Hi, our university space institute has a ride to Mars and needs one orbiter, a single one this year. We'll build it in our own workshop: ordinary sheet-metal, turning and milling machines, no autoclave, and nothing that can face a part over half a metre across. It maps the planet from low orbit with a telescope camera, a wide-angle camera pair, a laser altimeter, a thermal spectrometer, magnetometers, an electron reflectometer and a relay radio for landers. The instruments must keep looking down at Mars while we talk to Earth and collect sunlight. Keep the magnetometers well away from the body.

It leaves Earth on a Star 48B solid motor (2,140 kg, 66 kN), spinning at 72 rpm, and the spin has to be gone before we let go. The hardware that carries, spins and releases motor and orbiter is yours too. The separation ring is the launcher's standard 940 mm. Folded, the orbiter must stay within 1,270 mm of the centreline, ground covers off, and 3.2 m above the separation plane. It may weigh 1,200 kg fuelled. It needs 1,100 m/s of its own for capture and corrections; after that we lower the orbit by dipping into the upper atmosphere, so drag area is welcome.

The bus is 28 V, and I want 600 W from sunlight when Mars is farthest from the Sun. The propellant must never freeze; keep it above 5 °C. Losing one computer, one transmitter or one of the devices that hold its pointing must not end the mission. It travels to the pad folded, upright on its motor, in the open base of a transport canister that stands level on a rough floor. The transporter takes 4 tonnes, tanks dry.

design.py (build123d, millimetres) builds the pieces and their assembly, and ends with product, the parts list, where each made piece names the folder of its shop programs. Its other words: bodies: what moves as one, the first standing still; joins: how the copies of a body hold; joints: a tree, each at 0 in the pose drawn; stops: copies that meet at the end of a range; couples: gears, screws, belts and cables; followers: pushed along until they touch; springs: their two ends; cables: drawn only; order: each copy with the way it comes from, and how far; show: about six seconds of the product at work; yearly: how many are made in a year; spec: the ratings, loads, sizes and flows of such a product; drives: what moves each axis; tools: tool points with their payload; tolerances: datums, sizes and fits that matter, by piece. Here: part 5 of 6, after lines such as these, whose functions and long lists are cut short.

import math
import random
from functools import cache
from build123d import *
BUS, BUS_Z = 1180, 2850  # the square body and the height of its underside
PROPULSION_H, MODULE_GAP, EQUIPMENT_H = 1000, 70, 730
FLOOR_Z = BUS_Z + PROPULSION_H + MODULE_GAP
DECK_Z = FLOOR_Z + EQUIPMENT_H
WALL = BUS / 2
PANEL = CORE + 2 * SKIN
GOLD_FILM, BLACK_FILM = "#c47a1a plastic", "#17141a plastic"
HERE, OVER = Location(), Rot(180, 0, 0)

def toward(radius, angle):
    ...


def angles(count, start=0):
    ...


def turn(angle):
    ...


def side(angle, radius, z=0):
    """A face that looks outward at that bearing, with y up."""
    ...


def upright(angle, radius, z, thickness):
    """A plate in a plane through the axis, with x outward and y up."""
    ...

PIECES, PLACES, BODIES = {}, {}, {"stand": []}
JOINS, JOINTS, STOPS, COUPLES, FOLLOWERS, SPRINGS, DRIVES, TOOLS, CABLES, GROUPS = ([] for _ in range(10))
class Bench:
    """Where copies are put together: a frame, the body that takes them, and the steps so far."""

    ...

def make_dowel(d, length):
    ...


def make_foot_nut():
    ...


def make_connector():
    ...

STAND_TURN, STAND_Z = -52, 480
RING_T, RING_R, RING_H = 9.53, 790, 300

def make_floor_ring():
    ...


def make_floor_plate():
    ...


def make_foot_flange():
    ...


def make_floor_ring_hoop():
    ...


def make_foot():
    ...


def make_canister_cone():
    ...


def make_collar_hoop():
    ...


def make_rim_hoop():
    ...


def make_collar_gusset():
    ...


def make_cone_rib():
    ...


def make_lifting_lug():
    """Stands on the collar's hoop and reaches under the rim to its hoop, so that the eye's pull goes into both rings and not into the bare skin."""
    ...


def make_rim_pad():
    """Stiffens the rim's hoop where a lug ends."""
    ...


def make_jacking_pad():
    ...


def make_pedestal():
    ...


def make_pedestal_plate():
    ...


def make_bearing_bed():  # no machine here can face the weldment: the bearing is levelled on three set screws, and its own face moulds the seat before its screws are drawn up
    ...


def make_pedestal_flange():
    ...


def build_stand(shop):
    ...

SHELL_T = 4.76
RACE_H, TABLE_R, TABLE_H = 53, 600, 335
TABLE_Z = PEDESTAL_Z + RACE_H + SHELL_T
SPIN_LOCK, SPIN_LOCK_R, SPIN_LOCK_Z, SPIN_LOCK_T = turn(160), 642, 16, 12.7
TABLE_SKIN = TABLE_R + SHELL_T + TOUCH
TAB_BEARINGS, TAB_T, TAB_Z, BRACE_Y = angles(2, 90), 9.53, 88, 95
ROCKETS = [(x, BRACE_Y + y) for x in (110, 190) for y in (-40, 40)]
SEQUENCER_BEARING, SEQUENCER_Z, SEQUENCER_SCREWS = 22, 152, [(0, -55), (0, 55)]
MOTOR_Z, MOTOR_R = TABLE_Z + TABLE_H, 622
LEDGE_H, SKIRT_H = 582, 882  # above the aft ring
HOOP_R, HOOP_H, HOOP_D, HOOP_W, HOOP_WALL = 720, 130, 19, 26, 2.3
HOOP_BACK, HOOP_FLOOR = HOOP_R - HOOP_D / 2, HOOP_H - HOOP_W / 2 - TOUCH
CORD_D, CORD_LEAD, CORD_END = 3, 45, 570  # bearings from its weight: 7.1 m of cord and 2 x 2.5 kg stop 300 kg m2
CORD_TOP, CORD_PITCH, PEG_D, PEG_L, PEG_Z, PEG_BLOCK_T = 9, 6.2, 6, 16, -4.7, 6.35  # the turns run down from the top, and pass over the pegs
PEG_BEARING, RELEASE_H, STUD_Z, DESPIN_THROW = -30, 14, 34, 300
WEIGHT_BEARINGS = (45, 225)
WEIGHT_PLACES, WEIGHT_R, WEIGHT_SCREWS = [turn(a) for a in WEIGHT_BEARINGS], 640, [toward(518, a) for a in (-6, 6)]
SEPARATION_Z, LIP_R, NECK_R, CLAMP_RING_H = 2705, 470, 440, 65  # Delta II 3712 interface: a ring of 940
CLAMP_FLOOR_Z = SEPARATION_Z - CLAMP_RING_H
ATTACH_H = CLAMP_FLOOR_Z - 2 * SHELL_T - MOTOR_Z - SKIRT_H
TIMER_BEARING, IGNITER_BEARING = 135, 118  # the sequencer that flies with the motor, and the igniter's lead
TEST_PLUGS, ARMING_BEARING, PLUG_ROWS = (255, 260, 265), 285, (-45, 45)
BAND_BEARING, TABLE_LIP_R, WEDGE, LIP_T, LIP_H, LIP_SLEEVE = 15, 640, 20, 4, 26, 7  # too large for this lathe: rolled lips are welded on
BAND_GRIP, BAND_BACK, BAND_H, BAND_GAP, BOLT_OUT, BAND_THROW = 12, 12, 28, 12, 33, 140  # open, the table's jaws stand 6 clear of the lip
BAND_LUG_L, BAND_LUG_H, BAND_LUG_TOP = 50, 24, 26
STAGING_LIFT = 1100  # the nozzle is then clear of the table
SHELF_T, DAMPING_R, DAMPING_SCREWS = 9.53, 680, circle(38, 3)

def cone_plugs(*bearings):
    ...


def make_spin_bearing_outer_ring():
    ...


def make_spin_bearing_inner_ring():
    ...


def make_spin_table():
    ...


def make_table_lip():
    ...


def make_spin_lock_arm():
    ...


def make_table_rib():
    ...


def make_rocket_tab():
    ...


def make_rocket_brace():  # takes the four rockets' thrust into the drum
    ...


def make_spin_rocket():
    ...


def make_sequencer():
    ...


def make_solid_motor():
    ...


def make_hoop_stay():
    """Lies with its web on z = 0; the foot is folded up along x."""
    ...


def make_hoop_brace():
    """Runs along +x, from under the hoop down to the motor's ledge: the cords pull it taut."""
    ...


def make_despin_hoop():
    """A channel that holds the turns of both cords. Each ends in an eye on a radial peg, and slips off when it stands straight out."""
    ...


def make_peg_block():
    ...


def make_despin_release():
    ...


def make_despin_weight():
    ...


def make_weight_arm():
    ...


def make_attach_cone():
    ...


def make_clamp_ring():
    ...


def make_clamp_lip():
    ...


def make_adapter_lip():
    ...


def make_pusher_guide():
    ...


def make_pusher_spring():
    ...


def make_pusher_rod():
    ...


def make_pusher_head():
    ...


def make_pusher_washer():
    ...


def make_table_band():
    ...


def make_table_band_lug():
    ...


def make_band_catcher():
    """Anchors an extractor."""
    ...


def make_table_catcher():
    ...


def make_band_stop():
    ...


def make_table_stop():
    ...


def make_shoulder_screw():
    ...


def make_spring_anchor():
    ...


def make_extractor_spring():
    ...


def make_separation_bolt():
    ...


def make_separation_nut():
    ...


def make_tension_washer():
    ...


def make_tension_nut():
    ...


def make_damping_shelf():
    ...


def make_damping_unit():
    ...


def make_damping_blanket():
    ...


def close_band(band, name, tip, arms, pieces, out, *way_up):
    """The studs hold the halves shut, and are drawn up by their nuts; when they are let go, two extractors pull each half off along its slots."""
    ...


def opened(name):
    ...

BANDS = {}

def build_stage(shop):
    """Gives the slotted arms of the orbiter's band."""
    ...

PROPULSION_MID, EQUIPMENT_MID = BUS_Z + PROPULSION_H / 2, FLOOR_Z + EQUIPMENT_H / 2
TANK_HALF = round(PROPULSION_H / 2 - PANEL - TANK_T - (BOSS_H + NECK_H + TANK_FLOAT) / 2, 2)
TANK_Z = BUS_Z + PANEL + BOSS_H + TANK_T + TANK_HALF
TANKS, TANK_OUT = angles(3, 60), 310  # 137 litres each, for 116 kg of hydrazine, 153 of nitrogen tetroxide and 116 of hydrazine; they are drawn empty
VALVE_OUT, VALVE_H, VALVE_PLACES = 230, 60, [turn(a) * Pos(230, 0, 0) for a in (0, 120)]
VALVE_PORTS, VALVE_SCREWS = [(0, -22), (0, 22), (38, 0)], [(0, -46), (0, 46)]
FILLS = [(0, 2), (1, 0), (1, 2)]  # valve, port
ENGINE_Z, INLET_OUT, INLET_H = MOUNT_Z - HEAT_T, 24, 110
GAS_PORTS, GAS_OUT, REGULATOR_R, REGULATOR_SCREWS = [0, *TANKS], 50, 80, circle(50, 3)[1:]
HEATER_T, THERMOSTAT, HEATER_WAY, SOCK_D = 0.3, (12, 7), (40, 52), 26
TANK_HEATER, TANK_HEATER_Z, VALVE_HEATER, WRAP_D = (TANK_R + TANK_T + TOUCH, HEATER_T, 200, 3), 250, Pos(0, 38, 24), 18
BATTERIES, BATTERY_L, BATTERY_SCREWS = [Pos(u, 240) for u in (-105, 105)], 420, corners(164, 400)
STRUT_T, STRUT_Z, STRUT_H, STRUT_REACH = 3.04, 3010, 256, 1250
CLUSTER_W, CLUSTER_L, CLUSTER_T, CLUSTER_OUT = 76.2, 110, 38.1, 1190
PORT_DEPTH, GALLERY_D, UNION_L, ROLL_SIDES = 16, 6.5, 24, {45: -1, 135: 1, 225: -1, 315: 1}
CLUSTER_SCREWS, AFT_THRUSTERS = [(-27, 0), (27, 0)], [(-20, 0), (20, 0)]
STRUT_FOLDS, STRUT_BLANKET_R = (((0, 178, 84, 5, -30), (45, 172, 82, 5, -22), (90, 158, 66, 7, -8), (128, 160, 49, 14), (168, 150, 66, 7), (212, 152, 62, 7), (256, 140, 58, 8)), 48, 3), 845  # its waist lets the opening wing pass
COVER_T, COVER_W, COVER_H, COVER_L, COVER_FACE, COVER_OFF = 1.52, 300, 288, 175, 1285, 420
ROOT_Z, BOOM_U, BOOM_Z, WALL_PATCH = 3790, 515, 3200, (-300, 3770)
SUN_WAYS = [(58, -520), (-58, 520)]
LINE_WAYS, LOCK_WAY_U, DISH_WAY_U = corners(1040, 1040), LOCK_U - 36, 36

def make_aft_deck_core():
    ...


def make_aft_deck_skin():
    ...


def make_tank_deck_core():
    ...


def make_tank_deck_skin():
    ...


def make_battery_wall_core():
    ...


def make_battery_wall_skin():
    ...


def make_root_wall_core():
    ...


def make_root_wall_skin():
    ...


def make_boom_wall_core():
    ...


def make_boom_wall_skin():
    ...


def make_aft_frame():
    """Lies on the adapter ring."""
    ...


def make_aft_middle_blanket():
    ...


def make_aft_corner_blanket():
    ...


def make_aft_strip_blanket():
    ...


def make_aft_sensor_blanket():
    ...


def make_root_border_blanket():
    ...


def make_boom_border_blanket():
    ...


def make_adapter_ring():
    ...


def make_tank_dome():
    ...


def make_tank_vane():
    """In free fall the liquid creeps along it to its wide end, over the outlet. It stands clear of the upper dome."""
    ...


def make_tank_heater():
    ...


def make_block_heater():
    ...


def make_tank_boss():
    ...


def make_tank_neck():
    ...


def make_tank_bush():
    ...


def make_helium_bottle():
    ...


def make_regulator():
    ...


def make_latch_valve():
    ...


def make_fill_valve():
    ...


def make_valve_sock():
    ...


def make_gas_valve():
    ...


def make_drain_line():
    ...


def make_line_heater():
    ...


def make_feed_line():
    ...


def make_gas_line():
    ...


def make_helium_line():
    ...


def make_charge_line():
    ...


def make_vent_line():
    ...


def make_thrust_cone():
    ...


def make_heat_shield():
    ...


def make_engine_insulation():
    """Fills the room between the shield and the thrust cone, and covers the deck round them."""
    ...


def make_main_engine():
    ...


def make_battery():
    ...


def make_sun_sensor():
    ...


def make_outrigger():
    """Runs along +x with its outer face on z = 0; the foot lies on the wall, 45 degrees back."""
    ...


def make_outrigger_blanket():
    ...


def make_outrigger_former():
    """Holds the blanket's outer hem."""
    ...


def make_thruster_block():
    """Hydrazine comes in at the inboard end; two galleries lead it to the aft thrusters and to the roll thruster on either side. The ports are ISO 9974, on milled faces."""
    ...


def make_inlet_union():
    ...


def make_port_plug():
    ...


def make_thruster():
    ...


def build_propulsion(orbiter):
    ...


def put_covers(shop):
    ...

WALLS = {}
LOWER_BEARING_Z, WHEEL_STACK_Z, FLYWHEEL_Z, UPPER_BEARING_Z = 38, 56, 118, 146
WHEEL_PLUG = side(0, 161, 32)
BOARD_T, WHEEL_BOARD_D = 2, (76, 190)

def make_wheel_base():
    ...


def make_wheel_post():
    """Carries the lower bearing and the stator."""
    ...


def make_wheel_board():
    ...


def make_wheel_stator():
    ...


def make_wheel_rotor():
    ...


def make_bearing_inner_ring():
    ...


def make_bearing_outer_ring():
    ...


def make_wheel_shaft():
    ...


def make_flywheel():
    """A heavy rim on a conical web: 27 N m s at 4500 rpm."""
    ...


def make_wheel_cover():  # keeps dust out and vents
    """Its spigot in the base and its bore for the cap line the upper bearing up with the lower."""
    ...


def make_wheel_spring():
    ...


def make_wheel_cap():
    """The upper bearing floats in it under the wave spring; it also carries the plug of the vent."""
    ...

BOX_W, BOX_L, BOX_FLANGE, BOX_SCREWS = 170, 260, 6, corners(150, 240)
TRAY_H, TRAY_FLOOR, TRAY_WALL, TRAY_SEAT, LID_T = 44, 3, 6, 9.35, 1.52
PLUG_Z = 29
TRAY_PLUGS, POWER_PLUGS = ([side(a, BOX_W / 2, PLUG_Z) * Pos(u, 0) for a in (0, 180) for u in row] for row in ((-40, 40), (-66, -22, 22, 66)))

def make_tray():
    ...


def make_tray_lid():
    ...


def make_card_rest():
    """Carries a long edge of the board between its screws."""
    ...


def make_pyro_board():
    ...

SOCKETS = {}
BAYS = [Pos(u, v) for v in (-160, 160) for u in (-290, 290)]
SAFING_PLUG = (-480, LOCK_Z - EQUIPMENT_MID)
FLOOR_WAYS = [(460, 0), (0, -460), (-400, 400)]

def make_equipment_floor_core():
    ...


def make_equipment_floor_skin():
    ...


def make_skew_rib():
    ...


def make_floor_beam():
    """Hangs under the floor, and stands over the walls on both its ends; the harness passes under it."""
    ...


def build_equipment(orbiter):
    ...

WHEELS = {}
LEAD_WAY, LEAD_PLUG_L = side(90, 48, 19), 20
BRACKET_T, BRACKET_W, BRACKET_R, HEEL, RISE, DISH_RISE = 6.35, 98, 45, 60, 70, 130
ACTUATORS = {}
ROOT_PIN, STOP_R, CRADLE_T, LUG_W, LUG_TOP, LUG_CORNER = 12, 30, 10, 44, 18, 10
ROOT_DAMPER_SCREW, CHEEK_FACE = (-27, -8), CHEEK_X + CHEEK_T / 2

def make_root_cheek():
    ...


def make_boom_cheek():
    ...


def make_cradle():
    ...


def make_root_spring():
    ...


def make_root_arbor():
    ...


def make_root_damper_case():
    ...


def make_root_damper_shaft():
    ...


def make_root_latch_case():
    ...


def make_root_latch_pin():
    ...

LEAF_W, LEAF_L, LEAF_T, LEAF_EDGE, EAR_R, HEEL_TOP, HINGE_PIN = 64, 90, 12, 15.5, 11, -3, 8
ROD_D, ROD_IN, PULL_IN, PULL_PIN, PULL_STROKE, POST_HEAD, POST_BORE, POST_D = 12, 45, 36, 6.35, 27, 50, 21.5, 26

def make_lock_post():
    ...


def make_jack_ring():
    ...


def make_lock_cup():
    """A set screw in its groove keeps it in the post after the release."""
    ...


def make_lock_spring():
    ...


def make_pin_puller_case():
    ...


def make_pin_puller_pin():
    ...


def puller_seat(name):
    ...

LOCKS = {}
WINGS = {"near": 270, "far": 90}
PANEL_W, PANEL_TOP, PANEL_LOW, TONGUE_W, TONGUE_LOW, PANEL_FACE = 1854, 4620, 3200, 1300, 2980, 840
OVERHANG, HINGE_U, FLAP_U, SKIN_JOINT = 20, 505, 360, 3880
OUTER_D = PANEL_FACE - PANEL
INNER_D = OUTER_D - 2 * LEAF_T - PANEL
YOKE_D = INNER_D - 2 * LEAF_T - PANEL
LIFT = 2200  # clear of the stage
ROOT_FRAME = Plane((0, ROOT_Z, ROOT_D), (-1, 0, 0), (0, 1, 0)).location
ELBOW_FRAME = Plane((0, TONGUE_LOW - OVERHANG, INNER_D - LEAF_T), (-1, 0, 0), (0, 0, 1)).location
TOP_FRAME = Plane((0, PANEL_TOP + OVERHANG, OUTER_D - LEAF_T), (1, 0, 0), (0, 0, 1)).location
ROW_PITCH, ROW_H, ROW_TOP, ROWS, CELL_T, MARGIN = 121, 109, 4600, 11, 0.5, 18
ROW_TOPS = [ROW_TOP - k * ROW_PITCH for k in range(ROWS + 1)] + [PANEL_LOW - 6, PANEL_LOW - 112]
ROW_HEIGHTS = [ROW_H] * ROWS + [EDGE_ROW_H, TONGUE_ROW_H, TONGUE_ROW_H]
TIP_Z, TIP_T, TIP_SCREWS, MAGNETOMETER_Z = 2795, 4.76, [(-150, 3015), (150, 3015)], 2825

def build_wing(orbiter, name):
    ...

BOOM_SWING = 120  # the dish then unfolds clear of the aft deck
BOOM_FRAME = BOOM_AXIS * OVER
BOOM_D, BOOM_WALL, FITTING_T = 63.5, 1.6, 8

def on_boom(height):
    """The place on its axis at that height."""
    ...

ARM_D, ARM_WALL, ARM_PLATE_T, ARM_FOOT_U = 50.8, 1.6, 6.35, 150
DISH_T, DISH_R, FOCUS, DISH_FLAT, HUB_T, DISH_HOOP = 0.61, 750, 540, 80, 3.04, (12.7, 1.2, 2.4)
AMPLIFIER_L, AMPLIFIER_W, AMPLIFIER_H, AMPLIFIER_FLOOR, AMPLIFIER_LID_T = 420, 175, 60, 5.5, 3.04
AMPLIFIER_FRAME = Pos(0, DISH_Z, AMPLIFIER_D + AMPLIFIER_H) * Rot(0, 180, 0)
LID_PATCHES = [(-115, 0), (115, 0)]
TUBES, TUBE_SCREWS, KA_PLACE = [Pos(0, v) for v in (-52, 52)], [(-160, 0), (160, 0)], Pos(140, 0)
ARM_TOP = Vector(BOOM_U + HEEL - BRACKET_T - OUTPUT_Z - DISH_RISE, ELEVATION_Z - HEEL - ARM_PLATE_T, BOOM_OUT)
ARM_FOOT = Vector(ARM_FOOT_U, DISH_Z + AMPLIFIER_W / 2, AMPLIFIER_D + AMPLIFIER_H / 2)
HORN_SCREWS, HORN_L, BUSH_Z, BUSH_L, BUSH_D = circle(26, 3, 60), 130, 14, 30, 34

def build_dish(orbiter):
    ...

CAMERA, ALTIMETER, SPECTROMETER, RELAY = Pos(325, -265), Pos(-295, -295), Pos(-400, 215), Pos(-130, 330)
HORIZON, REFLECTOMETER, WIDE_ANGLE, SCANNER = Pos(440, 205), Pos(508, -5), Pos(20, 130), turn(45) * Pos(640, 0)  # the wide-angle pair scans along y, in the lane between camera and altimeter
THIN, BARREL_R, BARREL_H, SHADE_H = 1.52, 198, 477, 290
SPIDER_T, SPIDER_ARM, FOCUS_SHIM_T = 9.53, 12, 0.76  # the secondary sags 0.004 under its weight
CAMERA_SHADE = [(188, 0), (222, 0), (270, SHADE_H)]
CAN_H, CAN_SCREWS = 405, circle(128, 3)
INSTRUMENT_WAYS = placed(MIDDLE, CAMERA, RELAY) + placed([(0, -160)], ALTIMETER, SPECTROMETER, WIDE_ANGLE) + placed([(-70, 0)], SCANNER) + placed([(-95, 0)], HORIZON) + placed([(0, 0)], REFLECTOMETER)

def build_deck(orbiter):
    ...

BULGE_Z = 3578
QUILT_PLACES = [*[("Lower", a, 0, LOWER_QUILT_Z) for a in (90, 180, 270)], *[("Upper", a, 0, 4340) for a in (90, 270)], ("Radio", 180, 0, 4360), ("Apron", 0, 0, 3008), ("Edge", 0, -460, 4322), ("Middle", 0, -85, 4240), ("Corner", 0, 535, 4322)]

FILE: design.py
def dress(orbiter):
    face = lambda a, u, z: side(a, WALL, z) * Pos(u, 0)
    skin = lambda a, z: WALLS["equipment" if z > FLOOR_Z else "propulsion", a].skins[1]
    for piece, u, z in (("Small radiator", -272, 4390), ("Large radiator", 150, 4295), ("Louvre", 370, 4320), ("Patch antenna", -75, 4535)):
        orbiter.put(piece, face(0, u, z), glue=skin(0, z))
    orbiter.put("Patch antenna", face(180, *WALL_PATCH), glue=skin(180, BUS_Z))
    orbiter.put("Battery blanket", face(0, 0, BULGE_Z), (0, 0, 320), glue=[skin(0, BUS_Z), skin(0, DECK_Z)])
    for name, a, u, z in QUILT_PLACES:
        orbiter.put(f"{name} blanket", face(a, u, z), glue=skin(a, z))


# ================================================================ harness and small lines
GAP_Z, LOFT_Z, ROOM = FLOOR_Z - MODULE_GAP + 17, 4530, 230
LOOM, LINE = "#e8e0d0 plastic", "titanium"
LOADS = (([(0, 2), (90, 0), (90, 2), (180, 0), (180, 2), (180, 3), (270, 0), (270, 2)], (0, 2, 4, 6)),  # side A and side B: the units by wall and bay, and the instruments
         ([(0, 1), (0, 3), (90, 1), (90, 3), (180, 1), (270, 1), (270, 3)], (3, 5, 7)))
UNDER_TANK_DECK = [(*spot, BUS_Z + PROPULSION_H - PANEL - 22) for spot in ((480, -480), (290, -150), (130, -42))]
EARTH_LEAD = [(RING_R + 24, -59, STAND_Z - 5), (832, -60, 380), (838, -61, 290), (858, -60, 170), (850, -63, 20), (885, -61, 3), (800, -57, 3), (790, -53, 3)]  # radius, bearing and height
GAUGE_LEAD = [(-104, 418), (-97, 395), (-90, 355), (-84, 300), (-80, 180), (-80, 40)]  # bearing and height on the motor's case
SHADE_TIES = [(-49, 35), (-51, 130), (-56, 280), (-46, 282), (-36, 280), (-34, 45)], [(-80, 110), (-76, 45), (-66, 25), (-57, 12)], [(-45, 250), (-42, 150), (-45, 50), (-29, 50)], [(-80, 110), (-68, 85), (-60, 48), (-45, 50)]  # the same on the camera's shade


def cable(d, *runs, finish=LOOM):
    """Straight runs between corners, each corner rounded."""
    way = [corner for run in runs for corner in run]
    way = way[:1] + [b for a, b in zip(way, way[1:]) if (b[1] - a[1]).length > 1]
    legs = [b[1] - a[1] for a, b in zip(way, way[1:])]
    stations = [(*way[0], legs[0])]
    for (body, corner), before, after in zip(way[1:], legs, legs[1:]):
        back = min(max(5 * d, 25) * math.tan(math.radians(min(before.get_angle(after), 130) / 2)) + 2, 0.48 * before.length, 0.48 * after.length)
        stations += [(body, corner - before.normalized() * back, before), (body, corner + after.normalized() * back, after)]
    curve(d, [*stations, (*way[-1], legs[-1])], finish)


def curve(d, stations, finish):
    CABLES.append({"d": d, "finish": finish, "through": [[body, [round(c, 1) for c in at], [round(c, 3) for c in way.normalized()]] for body, at, way in stations]})


def spline(d, body, points, finish):
    """A loose line through those points."""
    curve(d, [(body, Vector(at), Vector(points[min(k + 1, len(points) - 1)]) - Vector(points[max(k - 1, 0)])) for k, at in enumerate(points)], finish)


def indoors(bearing):
    return Bench(WALLS["equipment", bearing].frame * Rot(0, 180, 0), "separation")


def unit_plug(bearing, bay):
    """From a unit's lowest plug out to the free room in the middle of the module."""
    return indoors(bearing).at(BAYS[bay]).via((0, BOX_L / 2 - 4, 26), (0, BOX_L / 2 + 30, 26), (0, BOX_L / 2 + 30, ROOM))


def tray_plug(board, number, plug, out=ROOM):
    return SOCKETS[board][number][plug].via((0, 0, 36), (0, 0, 72), (0, out - PLUG_Z, 72))


def aloft(run, lane=0):
    """Goes on up to the harness that crosses over the wheels."""
    x, y, z = run[-1][1]
    return run + ORBITER.via((x, y, LOFT_Z + lane)) * (abs(z - LOFT_Z - lane) > 45)


def sink(way, lane):
    """Down through the floor into the gap between the modules."""
    x, y = (c + shift for c, shift in zip(FLOOR_WAYS[way], toward(20, 40 * lane)))
    return ORBITER.via((x, y, FLOOR_Z + 110), (x, y, GAP_Z))


def in_gap(*spots):
    return ORBITER.via(*[(*spot, GAP_Z) for spot in spots])


def slip_ring(name):
    """The way to its fixed end, and the way on from its turning end: no cable is twisted."""
    unit = ACTUATORS[name]
    return unit.via((0, 0, -22), (0, 0, 0)), unit.link.via((0, 0, 3), (0, 0, 14))


def to_motor(name):
    return ACTUATORS[name].at(LEAD_WAY).via((0, 0, LEAD_PLUG_L + 22), (0, 0, LEAD_PLUG_L))


def wire_gimbal(first, second, root, frame, feeds, detour, onward):
    """Five feeds come to the root hinge: one for each actuator, a loom of one or more that runs on through both, and the damper's heater and potentiometer."""
    fixed, moving = Bench(frame, "separation"), Bench(frame, root)
    over = lambda x: fixed.via((x, -66, 62)) + moving.via((x, 34, 34))
    into = lambda x, lane: over(x) + moving.via((x, 30, -20), (0, lane, -20), (0, lane, -STOP_R - CRADLE_T))
    link, (_, between), (entry, leaving) = ACTUATORS[first].link, slip_ring(first), slip_ring(second)
    cable(4, feeds[0], over(4), moving.via((4, 72, -10), (0, 72, -58)), detour, to_motor(first))
    cable(4, feeds[1], into(11, -4))
    for feed in feeds[2]:
        cable(6, feed, into(18, 4))
    cable(4, between, link.via((-18, 90, 15)), to_motor(second))
    cable(6, between, link.via((0, 66, 15), (-92, 66, 45), (-92, 0, RISE)), entry[1:])
    cable(6, leaving, onward)
    for name in (first, second):
        cable(2, ACTUATORS[name].at(LEAD_WAY).via((0, 0, -7), (0, 0, -12)))
    for feed, z in zip(feeds[3:], (-5, 5)):
        cable(3, feed, fixed.via((-CHEEK_FACE - 70, -66, 62), (-CHEEK_FACE - 70, 0, z), (-CHEEK_FACE - 44, 0, z)))


def wire_panels(inner, outer):
    """Back-wiring: each string's return lies right behind it, every other string runs the other way, and twisted pairs gather them at both edges. With 8.75 A in the outer panel the magnetometer sees 14 nT."""
    inner_back, outer_back, hinge, elbow = INNER_D + PANEL + 0.8, OUTER_D - 0.8, TOP_FRAME.position, ELBOW_FRAME.position
    for panel, front, back in ((inner, INNER_D - 1, inner_back), (outer, PANEL_FACE + 1, outer_back)):
        for k, (top, height) in enumerate(zip(ROW_TOPS, ROW_HEIGHTS)):
            way, edge, z = (-1) ** k, (PANEL_W if top > PANEL_LOW else TONGUE_W) / 2, top - height / 2
            far, near = (panel.via(*[(end * (edge + out), z, d) for out, d in ((-MARGIN - 4, front), (6, front), (6, back), (-8, back))]) for end in (way, -way))
            leaves = [(way * (u + step), z + rise, back) for u in (FLAP_U, -FLAP_U) for step, rise in ((50, 0), (40, 13), (-40, 13), (-50, 0))]
            cable(1, far, panel.via(*leaves) * (top == ROW_TOPS[-1]), near[-1:], finish="nickel")  # the last one steps round the flap's hinges
            cable(1, near, finish="nickel")
    for way in (-1, 1):
        steps = ((TONGUE_W / 2 - 8, TONGUE_LOW + 55), (TONGUE_W / 2 - 8, PANEL_LOW + 12), (PANEL_W / 2 - 8, PANEL_LOW + 12), (PANEL_W / 2 - 8, PANEL_TOP - 60), (560, PANEL_TOP - 85), (200, PANEL_TOP - 85), (200, PANEL_TOP - 10))
        up = lambda panel, d, u: panel.via(*[(way * x, z, d) for x, z in steps], (way * 200, hinge.Y, hinge.Z), (way * u, hinge.Y, hinge.Z))
        loom = inner.via((-110, TONGUE_LOW + 30, INNER_D - 3.6), (-110, elbow.Y, INNER_D - 3.6), (-110, elbow.Y, inner_back), *[(x, TONGUE_LOW + z, inner_back) for x, z in ((-110, 80), (way * 420, 80), (way * 450, 55))])
        cable(1.6, loom, up(inner, inner_back, 260), up(outer, outer_back, 230)[::-1], finish=GOLD_FILM)


def wire_units():
    """Each load board feeds its side's units, wall by wall, its instruments and one circuit of every heater; a command and data bus runs from unit to unit."""
    chain = [(0, 1), (0, 3), (0, 2), (270, 3), (270, 1), (270, 0), (270, 2), (180, 3), (180, 1), (180, 0), (180, 2), (90, 3), (90, 1), (90, 0), (90, 2)]
    cable(4, tray_plug("Power board", 0, 0), unit_plug(*chain[0])[::-1])
    for k, (a, b) in enumerate(zip(chain, chain[1:])):
        cable(4, aloft(unit_plug(*a), 8 * (k % 3)), aloft(unit_plug(*b), 8 * (k % 3))[::-1])
    for k, (x, y) in enumerate(INSTRUMENT_WAYS):
        onward = [(x, y, DECK_Z + 70), (x + 28, y, DECK_Z + 120)] * (k == 1)  # the relay mast is hollow
        rise = ORBITER.via((x, y, LOFT_Z + 65), (x, y, DECK_Z + {0: THIN, len(INSTRUMENT_WAYS) - 1: 0}.get(k, 14)), *onward)
        cable(5, aloft(unit_plug(270, 0), 50), rise)
        for board, (_, instruments) in enumerate(LOADS):
            if k in instruments:
                cable(3, aloft(tray_plug("Load board", board, 5), 44), rise)
    for board, (units, _) in enumerate(LOADS):
        cable(7, unit_plug(0, 0), tray_plug("Load board", board, 0)[::-1])
        for bearing, bay in units:
            lane = -6 - 6 * board - 12 * bay
            cable(3, aloft(tray_plug("Load board", board, 1 + bearing // 90), lane), aloft(unit_plug(bearing, bay), lane)[::-1])
        wire_heaters(tray_plug("Load board", board, 7) + sink(0, 6 + board))


def wire_heaters(feed):
    hub = ORBITER.via(*UNDER_TANK_DECK, (60, -20, TANK_Z + 350), (0, 0, TANK_Z + 250), (0, 0, TANK_Z + 20))
    for a in TANKS:
        cable(2.5, feed, shaft()[:1], hub, polar(ORBITER, (TANK_OUT - TANK_HEATER[0] - THERMOSTAT[1], a, TANK_Z - TANK_HALF + TANK_HEATER_Z + TANK_HEATER[2] - 20)))
    for k, place in enumerate(VALVE_PLACES):
        valve, hole = ORBITER.at(place * Pos(0, 0, BUS_Z)), Vector(HEATER_WAY)
        lead = feed + to_valve(place) + valve.via((80, hole.Y, 40))
        cable(2, lead, valve.at(Pos(0, 0, PANEL) * VALVE_HEATER).via((14, 8, 4)))
        for port, spot in enumerate(map(Vector, VALVE_PORTS)):
            touch = spot + (hole - spot).normalized() * (SOCK_D if (k, port) in FILLS else WRAP_D) / 2
            cable(2, lead, valve.via(*[at + (0, 0, z) for at, z in ((hole, 40), (hole, -40), (touch, -40))]))
    for a in angles(4, 45):
        cable(2, feed, shaft(), to_cluster(a, -8), cluster_at(a).via((-135, -12, 24), (-14, -8, CLUSTER_T / 2 + 4)))


def shaft():
    """Down through the tank deck, in a corner."""
    return in_gap((480, -480)) + ORBITER.via((480, -480, BUS_Z + 70))


def to_valve(place):
    near = shaft() + ORBITER.via((330, -130, BUS_Z + 40))
    return near if place.position.Y < 1 else in_gap((480, 480), (-480, 480)) + ORBITER.via((-480, 480, BUS_Z + 70))


def cluster_at(bearing):
    return ORBITER.at(turn(bearing) * Pos(CLUSTER_OUT, 0, STRUT_Z))

def to_cluster(bearing, lane):
    """Round the aft deck, down through its corner, and up into the outrigger's blanket."""
    ring = {45: [(520, 100)], 315: [(520, -100)], 135: [(520, 100), (500, 500), (0, 520)], 225: [(520, -100), (500, -500), (0, -520)]}[bearing]
    out, mouth = math.hypot(*LINE_WAYS[0]), STRUT_BLANKET_R + 12
    return ORBITER.via(*[(*spot, BUS_Z + 45 + lane) for spot in ring]) + ORBITER.at(turn(bearing)).via(*[(r, lane, BUS_Z + z) for r, z in ((out, 50), (out, -25), (mouth, -25), (mouth + 40, 90))])


def to_puller(name):
    """Through the gap between the modules, out by the border blanket, and along the wall to the lock's post."""
    puller = Bench(puller_seat(name), "separation").via((0, 0, 85), (0, 0, 58))
    bearing = WINGS.get(name.split()[0], 180)
    u, z, _ = (side(bearing, 0).inverse() * Pos(puller[0][1])).position
    way_u = {"dish lock": DISH_WAY_U, "boom lock": BOOM_U}.get(name, math.copysign(LOCK_WAY_U, u))
    outside = ORBITER.at(side(bearing, WALL)).via((way_u, GAP_Z, -90), (way_u, GAP_Z, 25), (way_u, z + math.copysign(60, GAP_Z - z), 25), (u, z, 25))
    return in_gap((470, 500 if bearing == 90 else -500), *[(-500, -500)] * (bearing == 180)) + outside + puller


def wire_up():
    regulator, sensors = unit_plug(0, 0), unit_plug(90, 2)
    _, gimbals, wheels, safing, bus, *clusters, valves = (tray_plug("Power board", 0, plug) for plug in range(len(POWER_PLUGS)))
    cable(9, regulator, bus[::-1])
    wire_units()
    for k in range(3):
        cable(5, aloft(gimbals, -12 * k), aloft(tray_plug("Gimbal board", k, 0), -12 * k)[::-1])
    for board, trays in SOCKETS.items():
        for socket in (socket for tray in trays for socket in tray):
            cable(5 if board == "Gimbal board" else 9, socket.via((0, 0, -12), (0, 0, -26), (0, TRAY_SEAT + BOARD_T + 5 - PLUG_Z, -38)))
    for k, wheel in enumerate(WHEELS.values()):
        socket = wheel.at(WHEEL_PLUG)
        cable(5, aloft(wheels, 30 + 7 * k), aloft(socket.via((0, 0, 36), (0, 0, 72), (0, 200, 72)), 30 + 7 * k)[::-1])
        cable(3, socket.via((0, 0, -12)), wheel.via((110, 0, 32), (84, 0, 19)))
        cable(3, wheel.via((-80, 0, 19), (-44, 0, 40), (-44, 0, 79), (-20.5, 0, 79), (-20.5, 0, WHEEL_STACK_Z + 12)))

    for k, pack in enumerate(BATTERIES):
        for u, finish in ((pack.position.X - 14, "red plastic"), (pack.position.X + 14, "black plastic")):
            cable(5, regulator, sink(0, k), in_gap((WALL + 25, u)), ORBITER.via((WALL + 25, u, PROPULSION_MID + pack.position.Y + BATTERY_L / 2)), finish=finish)
    round_wheel = ORBITER.via(*[(*spot, FLOOR_Z + 135) for spot in ((395, 60), (395, -395), (100, -400))])
    skirts = {"near": [], "far": [(-470, -470), (-470, 470), (0, 470)]}
    for k, (wing, bearing) in enumerate(WINGS.items()):
        frame, lead = side(bearing, 0), lambda j: in_gap(*[(x + 7 * j * (x < 0), y - math.copysign(7 * j, y)) for x, y in skirts[wing]], toward(WALL + 20, bearing))
        starts = [*[tray_plug("Gimbal board", 1 + k, plug, 120) for plug in (1, 2)], regulator, valves + round_wheel, aloft(sensors, -24) + ORBITER.via((-40, -330, LOFT_Z - 24), (-40, -330, FLOOR_Z + 200))]
        feeds = [start + sink(1, 4.5 * k + 0.9 * j) + lead(j) for j, start in enumerate(starts)]
        feeds[2] = [feeds[2]]
        on = lambda joint: Bench(frame, f"{wing} {joint}")
        elbow, top = ELBOW_FRAME.position, TOP_FRAME.position
        round_case = ACTUATORS[f"{wing} inner gimbal"].via((66, -40, 20), (66, 40, 20), (20, 85, 19))
        neck = ACTUATORS[f"{wing} outer gimbal"].link.via((0, 0, 40), (-40, 110, 60))
        down = on("outer gimbal").via((-420, 3120, YOKE_D - 5), (-330, 3010, YOKE_D - 5), (-330, elbow.Y, YOKE_D - 5), (-290, elbow.Y, elbow.Z))
        across = on("elbow").via((-150, elbow.Y, elbow.Z), (-110, elbow.Y, INNER_D - 5), (-110, TONGUE_LOW + 30, INNER_D - 3.6))
        wire_gimbal(f"{wing} inner gimbal", f"{wing} outer gimbal", f"{wing} root", frame * ROOT_FRAME, feeds, round_case, neck + down + across)
        wire_panels(on("elbow"), on("top"))
        back, tip = INNER_D + PANEL + 1, OUTER_D - 1
        knob = HINGE_U - LEAF_W / 2 - 20  # the hinge potentiometers
        cable(2, down[1:2], on("outer gimbal").via((30 - knob, elbow.Y, YOKE_D - 5), (30 - knob, elbow.Y, elbow.Z), (-knob, elbow.Y, elbow.Z)))
        cable(1.2, on("elbow").via((-110, PANEL_TOP - 20, back), (knob - 30, PANEL_TOP - 20, back), (knob - 30, top.Y, top.Z), (knob, top.Y, top.Z)), finish=GOLD_FILM)
        cable(1.2, on("elbow").via((-110, TONGUE_LOW + 12, back), (-110, PANEL_TOP - 20, back), (-110, top.Y, top.Z), (-60, top.Y, top.Z)),
              on("top").via((60, top.Y, top.Z), (110, top.Y, top.Z), (110, PANEL_TOP - 20, tip), (110, 3100, tip), (60, 3040, tip - 5), (0, MAGNETOMETER_Z + 23, tip - 12)), finish=GOLD_FILM)

    frame = side(180, 0)
    lead = lambda j: in_gap((470 - 7 * j, 7 * j - 470), (-470, 7 * j - 470), (-WALL - 30, 7 * j - 500)) + ORBITER.via((-WALL - 30, 7 * j - 520, BOOM_Z - 40))
    feeds = [tray_plug("Gimbal board", 0, 1 + j, 120) + sink(0, 2 + j) + lead(j) for j in (0, 1)]
    onward = sink(2, 0) + in_gap((-480, 300), (-480, -440), (-WALL - 30, -486)) + ORBITER.via((-WALL - 30, -506, BOOM_Z - 40))
    feeds.append([unit_plug(180, 0) + onward, *[aloft(tray_plug("Load board", board, 6), -60) + aloft(unit_plug(180, 0)[-1:], -60)[::-1] + onward for board in (0, 1)]])
    feeds += [valves + sink(0, 7) + lead(3), sensors + sink(2, 6) + in_gap((-490, 300), (-490, -430), (-WALL - 30, -472)) + ORBITER.via((-WALL - 30, -492, BOOM_Z - 40))]
    steps = ((3340, 30, -36), (3420, 35, 0), (4480, 35, 0), (4530, 39, 0), (4640, 39, 0), (4720, 62, 0), (4900, 62, 0), (4980, 20, 72))
    outside = [corner for z, *spot in steps for corner in Bench(frame * on_boom(z), "boom").via((*spot, 0))]
    arm = Bench(frame, "elevation").via(ARM_TOP + (0, HEEL + ARM_PLATE_T, 0), ARM_TOP, ARM_FOOT, ARM_FOOT + (0, -12, 0))
    wire_gimbal("azimuth", "elevation", "boom", frame * BOOM_FRAME, feeds, outside, arm)

    safing_plug = aloft(Bench(WALLS["equipment", 180].frame * Pos(*SAFING_PLUG), "separation").via((0, 0, -2), (0, 0, -60)), 64)[::-1]
    cable(4, aloft(safing, 64), safing_plug)
    for board in (0, 1):
        wing_locks, other_pyros, pyro_feed, arming = (tray_plug("Pyro board", board, plug, 100) for plug in range(len(TRAY_PLUGS)))
        cable(6, aloft(regulator, -40), aloft(pyro_feed, -40)[::-1])
        cable(4, aloft(arming, 64), safing_plug)
        for name in LOCKS:
            cable(3, wing_locks if name.split()[0] in WINGS else other_pyros, sink(0, 4 + board), to_puller(name))
        cable(4, other_pyros, sink(0, 1), shaft()[:1], ORBITER.via(*UNDER_TANK_DECK, (*toward(REGULATOR_R, -18), UNDER_TANK_DECK[0][2])))  # the regulator's valves
    for x, y in SUN_WAYS:
        drop = (-math.copysign(480, y), math.copysign(480, y))
        cable(3, sensors, sink(2, 7), in_gap(*[(-470, -470)] * (y < 0), drop), ORBITER.via((*drop, BUS_Z + 30), (x, y, BUS_Z + 30), (x, y, BUS_Z - 14), (math.copysign(22, x), y, BUS_Z - 14)))
    for place in VALVE_PLACES:
        cable(4, valves, sink(0, 8), to_valve(place), ORBITER.at(place).via((70, 0, BUS_Z + 50), (19, 0, BUS_Z + 50)))
    cable(4, valves, sink(0, 8), shaft(), ORBITER.via((300, -20, BUS_Z + 150), (200, -16, ENGINE_Z + 60), (37, -12, ENGINE_Z + 60)))
    for a in angles(4, 45):
        cluster, line = cluster_at(a), to_cluster(a, 5)
        outlet = ORBITER.via((VALVE_OUT + 20, (24 + 12 * (90 < a < 270)) * (1 if a < 180 else -1), BUS_Z + 24))
        union, fork, roll = cluster.via((-135, 0, 0), (-CLUSTER_L / 2 - UNION_L, 0, 0)), cluster.via((-115, -12, -44), (-90, -12, -44)), ROLL_SIDES[a] * (CLUSTER_W / 2 + 22)
        cable(6.35, outlet, line, union, finish=LINE)
        cable(10, line[-4:], union, finish=GOLD_FILM)  # outside, the line lies in a wrap with a heater tape of 3 W, fed with the block's heater
        cable(4, clusters[a % 180 > 90], sink(0, 8), shaft(), to_cluster(a, -4), fork)
        for x, _ in AFT_THRUSTERS:
            cable(2, fork[1:], cluster.via((-60, -28, -44), (x, -28, -44), (x, -14, -44)))
        cable(2, fork[1:], cluster.via((-75, -12, -36), (-75, roll, -36), (0, roll, -36), (0, roll, -14)))

    x, y = INSTRUMENT_WAYS[4]  # coaxial lines to the patch antennas
    cable(3, aloft(unit_plug(180, 1), 58), ORBITER.via((x, y + 5, LOFT_Z + 70), *[(*spot, DECK_Z + 26) for spot in ((x, y + 5), (380, -40), (440, -85), (WALL + 12, -85))], (WALL + 4, -85, 4585)))
    cable(3, unit_plug(180, 1), sink(2, 3), in_gap((-500, 300), (-WALL - 25, 300)), ORBITER.via((-WALL - 25, 300, 3840), (-WALL - 3, 300, 3820)))
    box = Bench(frame * AMPLIFIER_FRAME, "elevation")
    for u, _ in LID_PATCHES:
        cable(3, box.via((u, 0, AMPLIFIER_H + AMPLIFIER_LID_T), (u, 0, 46), (u, math.copysign(32, u), 46)))
    for way in (-1, 1):
        cable(4, box.via((0, 32 * way, 30), (0, 8 * way, 30), (0, 8 * way, -DISH_T - HUB_T - BUSH_Z)), finish="copper")
    cable(3, box.via((KA_PLACE.position.X - 25, 0, 20), (0, 0, 20), (0, 0, 4 - DISH_T - HUB_T - BUSH_Z)), finish="copper")

    mast = ORBITER.at(RELAY * Pos(0, 0, DECK_Z + 120))
    for start in angles(4):  # the relay antenna: four conductors, two turns each
        helix = [(toward(BOOM_D / 2 + 1.6, start + 90 * k), toward(52, start + 90 * k + 90), 97 * k) for k in range(9)]
        curve(3, [(mast.body, Vector(mast.point(*at, z)), Vector(*way, 97)) for at, way, z in helix], "copper")
    shade = ORBITER.at(CAMERA * Pos(0, 0, DECK_Z + BARREL_H + SPIDER_T + 2 * THIN))
    (low, _), (high, _) = CAMERA_SHADE[1:]
    on_shade = lambda tie: polar(shade, *[(low + (high - low) * z / SHADE_H + 5, a, z) for a, z in tie])
    for tie in SHADE_TIES[:1] + SHADE_TIES[2:]:
        cable(6, on_shade(tie))
    cable(6, on_shade(SHADE_TIES[1][:2]), polar(shade, (238, -77, 4), (238, -70, -25), (238, -58, -55)))
    can = ORBITER.at(HORIZON * Pos(0, 0, DECK_Z))
    cable(5, polar(can, (100, -85, CAN_H + 2), (95, -80, CAN_H + 45), (90, -45, CAN_H + 25), (118, -27, CAN_H + 4)))
    cable(10, polar(can, (118, -27, CAN_H + 4), (121, -26, CAN_H - 30), (121, -22, CAN_H - 215)), finish="#d8283c plastic")  # the streamer of the horizon sensor's cover
    cable(6, on_shade(SHADE_TIES[1]), polar(shade, (238, -56, -20), (238, -55, -110), (234, -46, -230)))
    purge = [(520, 300, 4915), (650, 425, 4890), (750, 475, 4730), (730, 540, 4560), (650, 560, 4280), (700, 410, 4060), (790, 410, 3750), (800, 560, 3480), (800, 690, 3240), (790, 640, 2950), (660, 420, 2830)]
    spline(9, "separation", purge, "#ecc8a0 plastic")
    spline(4, "separation", [purge[-2], (800, 555, 2820), (800, 535, 2480), (800, 440, 2210), (800, 200, 2070)], "#d8b888 plastic")  # its lanyard hangs into the canister
    spline(5, "stand", [(*toward(r, a), z) for r, a, z in EARTH_LEAD], "#4c5070 plastic")
    wire_table()
    wire_stage()


def polar(bench, *spots):
    return bench.via(*[(*toward(r, a), z) for r, a, z in spots])


def to_nut(name, tip, way):
    """The last stretch to a band's separation nut; it has slack for the band's throw."""
    tail, y = BAND_GAP + BAND_LUG_L + 50, way * (tip + BOLT_OUT)
    return BANDS[name].via((tail + 45, y + way * 45, -20), (tail + 35, y, 0), (tail, y, 0))


def wire_table():
    """From the table's sequencer to the spin lock, the rockets and the nuts of the table's band."""
    table = SHOP.at(Pos(0, 0, TABLE_Z) * turn(STAND_TURN), "spin")
    for a, end in ((SEQUENCER_BEARING - 9, -99), (SEQUENCER_BEARING + 9, 81)):  # firing lines to the spin rockets
        tab = table.at(upright(end + 9, TABLE_SKIN, TAB_Z, TAB_T) * Pos(0, BRACE_Y, TAB_T + 12))
        for x, y in ROCKETS:
            cable(2, table.via((*toward(TABLE_SKIN + 8, end), 110)), tab.via((40, 0, 0), (x, 0, 0), (x, math.copysign(21, y - BRACE_Y), 0)), finish="#8c8088 plastic")
        way = math.copysign(1, end - a)
        curve(8, [("spin", Vector(table.point(*toward(TABLE_SKIN + 8, b), 20 + 90 * (k in (0, 4)))), Vector(table.way(*toward(way, b + 90), 0))) for k in range(5) for b in [a + (end - a) * (0, 0.2, 0.5, 0.9, 1)[k]]], "#8c8088 plastic")
    drum = lambda end: polar(table, (TABLE_SKIN + 14, SEQUENCER_BEARING + 5, SEQUENCER_Z - 85), *[(TABLE_SKIN + 10, a, 8) for a in range(SEQUENCER_BEARING + 6, end, 12)])
    lock = table.at(SPIN_LOCK * Pos(SPIN_LOCK_R, 0, SPIN_LOCK_Z + SPIN_LOCK_T))
    cable(3, drum(150), lock.via((-12, -50, 85), (0, 0, 85), (0, 0, 58)))
    cable(3, drum(186), polar(table, (TABLE_SKIN + 10, 190, 8), (TABLE_SKIN + 10, 190, TABLE_H - 90)), to_nut("table band", TABLE_LIP_R, -1))
    cable(3, polar(table, (TABLE_SKIN + 30, SEQUENCER_BEARING - 8.6, SEQUENCER_Z + 40), (TABLE_SKIN + 14, 0, SEQUENCER_Z + 50), (TABLE_SKIN + 14, -10, TABLE_H - 90)), to_nut("table band", TABLE_LIP_R, 1))


def wire_stage():
    """From the sequencer on the attach fitting to the igniter, the damping unit, the despin releases and the nuts of the orbiter's band."""
    stage, skirt = SHOP.at(body="staging"), MOTOR_Z + SKIRT_H
    middle = CLAMP_FLOOR_Z - 2 * SHELL_T - ATTACH_H / 2

    def ring(end):
        way = 1 if end > TIMER_BEARING else -1
        return polar(stage, (505, TIMER_BEARING + 10.8 * way, middle), *[(498, a, skirt + 45) for a in (*range(TIMER_BEARING + 20 * way, end, 15 * way), end)])

    cable(4, polar(stage, (505, TIMER_BEARING - 10.8, middle), (505, IGNITER_BEARING, middle + 7), (400, IGNITER_BEARING, middle - 13), (200, IGNITER_BEARING, MOTOR_Z + 1055), (60, IGNITER_BEARING, MOTOR_Z + 1062)))
    shell = stage.at(Pos(0, 0, CLAMP_FLOOR_Z - 2 * SHELL_T) * OVER)
    inside = lambda end: polar(stage, (470, IGNITER_BEARING, middle), *[(432, a, middle) for a in (*range(IGNITER_BEARING, end - 5, 15), end)])
    for a in (*TEST_PLUGS, ARMING_BEARING):  # the sequencer's test plugs, and the jumper that arms it
        for place in cone_plugs(a):
            cable(3, inside(a), shell.at(place).via((0, 0, -30), (0, 0, -12)))
    jumper = [shell.at(place).via((0, 0, 36), (0, 0, 62)) for place in cone_plugs(ARMING_BEARING)]
    cable(10, jumper[0], jumper[1][::-1], finish="black rubber")
    cable(5, polar(stage, *[(MOTOR_R + 3, a, MOTOR_Z + z) for a, z in GAUGE_LEAD]), finish="#b8a8a4 plastic")
    for a in WEIGHT_BEARINGS:
        cable(3, ring(a), polar(stage, (WEIGHT_R - 48, a, skirt + 45)))
    cable(3, ring(35), polar(stage, (565, 35, skirt + 40), (565, 35, skirt - 25), (DAMPING_R, BAND_BEARING, skirt - 25), (DAMPING_R, BAND_BEARING, skirt + SHELL_T + SHELF_T)))
    for way, a in ((1, BAND_BEARING - 17), (-1, BAND_BEARING + 197)):
        cable(3, ring(a), to_nut("band", LIP_R, way))
    hoop, coil = MOTOR_Z + LEDGE_H + HOOP_H, HOOP_BACK + HOOP_WALL + CORD_D / 2 + 0.3
    eye = (PEG_D + CORD_D) / 2
    for k, place in enumerate(WEIGHT_PLACES, 1):  # the despin cords lie side by side in the hoop, wound the way the stage spins
        at, peg = stage.at(place), stage.at(place * side(CORD_END, coil, hoop + PEG_Z))
        turns = [(HOOP_R + 22, CORD_LEAD - 17, 44, -0.25), (HOOP_R + 14, CORD_LEAD - 8, CORD_TOP + 3, -0.05),
                 *[(coil, a, CORD_TOP - CORD_PITCH * (a - CORD_LEAD) / 360, 0) for a in range(CORD_LEAD, CORD_END, 25)], (coil, CORD_END - 2, PEG_Z, 0)]
        start = (f"despin {k}", Vector(at.point(WEIGHT_R, 50, skirt + 45)), Vector(at.way(0.2, 1, -0.4)))
        loop = [("staging", Vector(peg.point(*toward(eye, a), 0)), Vector(peg.way(*toward(1, a + 90), 0))) for a in (-90, 0, 90)]
        curve(CORD_D, [start, *[("staging", Vector(at.point(*toward(r, a), hoop + z)), Vector(at.way(*toward(1, a + 90), fall))) for r, a, z, fall in turns],
                       *loop, ("staging", Vector(peg.point(-18, 0, 0)), Vector(peg.way(-1, 0, 0)))], "steel")


# ================================================================ the whole stack
SHOP = Bench()
build_stand(SHOP)
BAND_STOPS = build_stage(SHOP)
ORBITER = SHOP.aside("orbiter", body="separation")
ORBITER.at(SEPARATION_Z).joint("separation", "slide", "staging", (0, 0, 1), [0, LIFT], lifts_off=True, comes_out=True, after=opened("band"))
build_propulsion(ORBITER)
build_equipment(ORBITER)
build_deck(ORBITER)
dress(ORBITER)
build_dish(ORBITER)
for wing_name in WINGS:
    build_wing(ORBITER, wing_name)
SHOP.fit(ORBITER, (0, 0, 300))
close_band(SHOP.at(turn(BAND_BEARING) * Pos(0, 0, SEPARATION_Z), "staging"), "band", LIP_R, BAND_STOPS, ("Clamp band", "Band lug"), 150)
put_covers(SHOP)
wire_up()


def depth_of(body):
    return 0 if body == "stand" else 1 + depth_of(next(joint["on"] for joint in JOINTS if joint["moves"] == body))


def both(**moves):
    return {f"{wing} {joint.replace('_', ' ')}": value for wing in WINGS for joint, value in moves.items()}


SHOW = [
    {"move": {f"cover {k}": COVER_OFF for k in (1, 2, 3, 4)}, "seconds": 0.4},
    {"move": {"spin lock": PULL_STROKE}, "seconds": 0.1},
    {"move": {"spin": 360}, "seconds": 0.7},
    {"move": opened("table band"), "seconds": 0.2},
    {"move": {"staging": STAGING_LIFT}, "seconds": 0.6},
    {"move": {"despin 1": DESPIN_THROW, "despin 2": DESPIN_THROW}, "seconds": 0.2},
    {"move": opened("band"), "seconds": 0.2},
    {"move": {"separation": LIFT}, "seconds": 0.8},
    {"move": {name: PULL_STROKE for name in LOCKS}, "seconds": 0.2},
    {"move": both(elbow=180), "seconds": 1},
    {"move": both(root=90), "seconds": 0.7},
    {"move": {**both(top=180), "boom": BOOM_SWING}, "seconds": 1},
    {"move": {**both(flap=180), "elevation": 110}, "seconds": 0.7},
    {"move": {**both(inner_gimbal=90, outer_gimbal=25), "azimuth": 60, **{name: 720 for name in WHEELS}}, "seconds": 1.2},
]

if __name__ == "__main__":
    assembly = Compound(children=[
        *[at * make_floor_ring() for at in PLACES["Floor ring"]],  # Floor ring
        *[at * make_floor_plate() for at in PLACES["Floor plate"]],  # Floor plate
        *[at * make_foot_flange() for at in PLACES["Foot flange"]],  # Foot flange
        *[at * make_floor_ring_hoop() for at in PLACES["Floor ring hoop"]],  # Floor ring hoop
        *[at * make_foot() for at in PLACES["Foot"]],  # Foot
        *[at * make_foot_nut() for at in PLACES["Foot nut"]],  # Foot nut
        *[at * make_canister_cone() for at in PLACES["Canister cone"]],  # Canister cone
        *[at * make_collar_hoop() for at in PLACES["Collar hoop"]],  # Collar hoop
        *[at * make_collar_gusset() for at in PLACES["Collar gusset"]],  # Collar gusset
        *[at * make_cone_rib() for at in PLACES["Cone rib"]],  # Cone rib
        *[at * make_lifting_lug() for at in PLACES["Lifting lug"]],  # Lifting lug
        *[at * make_jacking_pad() for at in PLACES["Jacking pad"]],  # Jacking pad
        *[at * make_rim_hoop() for at in PLACES["Rim hoop"]],  # Rim hoop
        *[at * make_rim_pad() for at in PLACES["Rim pad"]],  # Rim pad
        *[at * make_pedestal() for at in PLACES["Pedestal"]],  # Pedestal
        *[at * make_pedestal_plate() for at in PLACES["Pedestal plate"]],  # Pedestal plate
        *[at * make_pedestal_flange() for at in PLACES["Pedestal flange"]],  # Pedestal flange
        *[at * make_spin_bearing_outer_ring() for at in PLACES["Spin bearing outer ring"]],  # Spin bearing outer ring
        *[at * make_spin_bearing_inner_ring() for at in PLACES["Spin bearing inner ring"]],  # Spin bearing inner ring
        *[at * make_bearing_bed() for at in PLACES["Bearing bed"]],  # Bearing bed
        *[at * make_spin_table() for at in PLACES["Spin table"]],  # Spin table
        *[at * make_table_lip() for at in PLACES["Table lip"]],  # Table lip
        *[at * make_spin_lock_arm() for at in PLACES["Spin lock arm"]],  # Spin lock arm
        *[at * make_table_rib() for at in PLACES["Table rib"]],  # Table rib
        *[at * make_rocket_tab() for at in PLACES["Rocket tab"]],  # Rocket tab
        *[at * make_rocket_brace() for at in PLACES["Rocket brace"]],  # Rocket brace
        *[at * make_table_catcher() for at in PLACES["Table catcher"]],  # Table catcher
        *[at * make_table_stop() for at in PLACES["Table stop"]],  # Table stop
        *[at * make_spring_anchor() for at in PLACES["Spring anchor"]],  # Spring anchor
        *[at * make_spin_rocket() for at in PLACES["Spin rocket"]],  # Spin rocket
        *[at * make_sequencer() for at in PLACES["Sequencer"]],  # Sequencer
        *[at * make_pin_puller_case() for at in PLACES["Pin puller case"]],  # Pin puller case
        *[at * make_pin_puller_pin() for at in PLACES["Pin puller pin"]],  # Pin puller pin
        *[at * make_solid_motor() for at in PLACES["Solid motor"]],  # Solid motor
        *[at * make_despin_hoop() for at in PLACES["Despin hoop"]],  # Despin hoop
        *[at * make_peg_block() for at in PLACES["Peg block"]],  # Peg block
        *[at * make_dowel(6, 16) for at in PLACES["Cord peg"]],  # Cord peg
        *[at * make_hoop_stay() for at in PLACES["Hoop stay"]],  # Hoop stay
        *[at * make_hoop_brace() for at in PLACES["Hoop brace"]],  # Hoop brace
        *[at * make_table_band() for at in PLACES["Table band"]],  # Table band
        *[at * make_table_band_lug() for at in PLACES["Table band lug"]],  # Table band lug
        *[at * make_shoulder_screw() for at in PLACES["Shoulder screw"]],  # Shoulder screw
        *[at * make_tension_nut() for at in PLACES["Tension nut"]],  # Tension nut
        *[at * make_separation_nut() for at in PLACES["Separation nut"]],  # Separation nut
        *[at * make_separation_bolt() for at in PLACES["Separation bolt"]],  # Separation bolt
        *[at * make_tension_washer() for at in PLACES["Tension washer"]],  # Tension washer
        *[at * make_extractor_spring() for at in PLACES["Extractor spring"]],  # Extractor spring
        *[at * make_attach_cone() for at in PLACES["Attach cone"]],  # Attach cone
        *[at * make_clamp_ring() for at in PLACES["Clamp ring"]],  # Clamp ring
        *[at * make_clamp_lip() for at in PLACES["Clamp lip"]],  # Clamp lip
        *[at * make_pusher_guide() for at in PLACES["Pusher guide"]],  # Pusher guide
        *[at * make_band_catcher() for at in PLACES["Band catcher"]],  # Band catcher
        *[at * make_band_stop() for at in PLACES["Band stop"]],  # Band stop
        *[at * make_connector() for at in PLACES["Connector"]],  # Connector
        *[at * make_pusher_spring() for at in PLACES["Pusher spring"]],  # Pusher spring
        *[at * make_pusher_head() for at in PLACES["Pusher head"]],  # Pusher head
        *[at * make_pusher_rod() for at in PLACES["Pusher rod"]],  # Pusher rod
        *[at * make_pusher_washer() for at in PLACES["Pusher washer"]],  # Pusher washer
        *[at * make_weight_arm() for at in PLACES["Weight arm"]],  # Weight arm
        *[at * make_despin_release() for at in PLACES["Despin release"]],  # Despin release
        *[at * make_despin_weight() for at in PLACES["Despin weight"]],  # Despin weight
        *[at * make_damping_shelf() for at in PLACES["Damping shelf"]],  # Damping shelf
        *[at * make_damping_unit() for at in PLACES["Damping unit"]],  # Damping unit
        *[at * make_damping_blanket() for at in PLACES["Damping blanket"]],  # Damping blanket
        *[at * make_adapter_ring() for at in PLACES["Adapter ring"]],  # Adapter ring
        *[at * make_adapter_lip() for at in PLACES["Adapter lip"]],  # Adapter lip
        *[at * make_aft_frame() for at in PLACES["Aft frame"]],  # Aft frame
        *[at * make_aft_deck_core() for at in PLACES["Aft deck core"]],  # Aft deck core
        *[at * make_aft_deck_skin() for at in PLACES["Aft deck skin"]],  # Aft deck skin
        *[at * make_aft_middle_blanket() for at in PLACES["Aft middle blanket"]],  # Aft middle blanket
        *[at * make_aft_corner_blanket() for at in PLACES["Aft corner blanket"]],  # Aft corner blanket
        *[at * make_aft_strip_blanket() for at in PLACES["Aft strip blanket"]],  # Aft strip blanket
        *[at * make_aft_sensor_blanket() for at in PLACES["Aft sensor blanket"]],  # Aft sensor blanket
        *[at * make_sun_sensor() for at in PLACES["Sun sensor"]],  # Sun sensor
        *[at * make_thrust_cone() for at in PLACES["Thrust cone"]],  # Thrust cone
        *[at * make_engine_insulation() for at in PLACES["Engine insulation"]],  # Engine insulation
        *[at * make_heat_shield() for at in PLACES["Heat shield"]],  # Heat shield
        *[at * make_main_engine() for at in PLACES["Main engine"]],  # Main engine
        *[at * make_latch_valve() for at in PLACES["Latch valve"]],  # Latch valve
        *[at * make_block_heater() for at in PLACES["Block heater"]],  # Block heater
        *[at * make_feed_line() for at in PLACES["Feed line"]],  # Feed line
        *[at * make_tank_dome() for at in PLACES["Tank dome"]],  # Tank dome
        *[at * make_tank_boss() for at in PLACES["Tank boss"]],  # Tank boss
        *[at * make_tank_vane() for at in PLACES["Tank vane"]],  # Tank vane
        *[at * make_tank_neck() for at in PLACES["Tank neck"]],  # Tank neck
        *[at * make_tank_heater() for at in PLACES["Tank heater"]],  # Tank heater
        *[at * make_drain_line() for at in PLACES["Drain line"]],  # Drain line
        *[at * make_line_heater() for at in PLACES["Line heater"]],  # Line heater
        *[at * make_fill_valve() for at in PLACES["Fill valve"]],  # Fill valve
        *[at * make_valve_sock() for at in PLACES["Valve sock"]],  # Valve sock
        *[at * make_battery_wall_core() for at in PLACES["Battery wall core"]],  # Battery wall core
        *[at * make_battery_wall_skin() for at in PLACES["Battery wall skin"]],  # Battery wall skin
        *[at * make_root_wall_core() for at in PLACES["Root wall core"]],  # Root wall core
        *[at * make_root_wall_skin() for at in PLACES["Root wall skin"]],  # Root wall skin
        *[at * make_boom_wall_core() for at in PLACES["Boom wall core"]],  # Boom wall core
        *[at * make_boom_wall_skin() for at in PLACES["Boom wall skin"]],  # Boom wall skin
        *[at * make_root_border_blanket() for at in PLACES["Root border blanket"]],  # Root border blanket
        *[at * make_boom_border_blanket() for at in PLACES["Boom border blanket"]],  # Boom border blanket
        *[at * make_cradle() for at in PLACES["Cradle"]],  # Cradle
        *[at * make_root_arbor() for at in PLACES["Root arbor"]],  # Root arbor
        *[at * make_root_spring() for at in PLACES["Root spring"]],  # Root spring
        *[at * make_root_cheek() for at in PLACES["Root cheek"]],  # Root cheek
        *[at * make_dowel(8, 100) for at in PLACES["Tie pin"]],  # Tie pin

        *[at * make_root_damper_case() for at in PLACES["Root damper case"]],  # Root damper case
        *[at * make_root_damper_shaft() for at in PLACES["Root damper shaft"]],  # Root damper shaft
        *[at * make_root_latch_case() for at in PLACES["Root latch case"]],  # Root latch case
        *[at * make_root_latch_pin() for at in PLACES["Root latch pin"]],  # Root latch pin
        *[at * make_lock_post() for at in PLACES["Lock post"]],  # Lock post
        *[at * make_jack_ring() for at in PLACES["Jack ring"]],  # Jack ring
        *[at * make_lock_spring() for at in PLACES["Lock spring"]],  # Lock spring
        *[at * make_lock_cup() for at in PLACES["Lock cup"]],  # Lock cup
        *[at * make_boom_cheek() for at in PLACES["Boom cheek"]],  # Boom cheek
        *[at * make_tank_deck_core() for at in PLACES["Tank deck core"]],  # Tank deck core
        *[at * make_tank_deck_skin() for at in PLACES["Tank deck skin"]],  # Tank deck skin
        *[at * make_tank_bush() for at in PLACES["Tank bush"]],  # Tank bush
        *[at * make_regulator() for at in PLACES["Regulator"]],  # Regulator
        *[at * make_helium_bottle() for at in PLACES["Helium bottle"]],  # Helium bottle
        *[at * make_helium_line() for at in PLACES["Helium line"]],  # Helium line
        *[at * make_gas_line() for at in PLACES["Gas line"]],  # Gas line
        *[at * make_gas_valve() for at in PLACES["Gas valve"]],  # Gas valve
        *[at * make_charge_line() for at in PLACES["Charge line"]],  # Charge line
        *[at * make_vent_line() for at in PLACES["Vent line"]],  # Vent line
        *[at * make_thruster_block() for at in PLACES["Thruster block"]],  # Thruster block
        *[at * make_thruster() for at in PLACES["Thruster"]],  # Thruster
        *[at * make_outrigger() for at in PLACES["Outrigger"]],  # Outrigger
        *[at * make_outrigger_former() for at in PLACES["Outrigger former"]],  # Outrigger former
        *[at * make_outrigger_blanket() for at in PLACES["Outrigger blanket"]],  # Outrigger blanket
        *[at * make_port_plug() for at in PLACES["Port plug"]],  # Port plug
        *[at * make_inlet_union() for at in PLACES["Inlet union"]],  # Inlet union
        *[at * make_battery() for at in PLACES["Battery"]],  # Battery
        *[at * make_equipment_floor_core() for at in PLACES["Equipment floor core"]],  # Equipment floor core
        *[at * make_equipment_floor_skin() for at in PLACES["Equipment floor skin"]],  # Equipment floor skin
        *[at * make_floor_beam() for at in PLACES["Floor beam"]],  # Floor beam
        *[at * make_wheel_base() for at in PLACES["Wheel base"]],  # Wheel base
        *[at * make_wheel_post() for at in PLACES["Wheel post"]],  # Wheel post
        *[at * make_wheel_board() for at in PLACES["Wheel board"]],  # Wheel board
        *[at * make_wheel_shaft() for at in PLACES["Wheel shaft"]],  # Wheel shaft
        *[at * make_wheel_rotor() for at in PLACES["Wheel rotor"]],  # Wheel rotor
        *[at * make_flywheel() for at in PLACES["Flywheel"]],  # Flywheel
        *[at * make_bearing_inner_ring() for at in PLACES["Bearing inner ring"]],  # Bearing inner ring
        *[at * make_bearing_outer_ring() for at in PLACES["Bearing outer ring"]],  # Bearing outer ring
        *[at * make_wheel_stator() for at in PLACES["Wheel stator"]],  # Wheel stator
        *[at * make_wheel_spring() for at in PLACES["Wheel spring"]],  # Wheel spring
        *[at * make_wheel_cover() for at in PLACES["Wheel cover"]],  # Wheel cover
        *[at * make_wheel_cap() for at in PLACES["Wheel cap"]],  # Wheel cap
        *[at * make_skew_rib() for at in PLACES["Skew rib"]],  # Skew rib
        *[at * make_tray() for at in PLACES["Tray"]],  # Tray
        *[at * make_card_rest() for at in PLACES["Card rest"]],  # Card rest
        *[at * make_pyro_board() for at in PLACES["Pyro board"]],  # Pyro board
        *[at * make_tray_lid() for at in PLACES["Tray lid"]],  # Tray lid
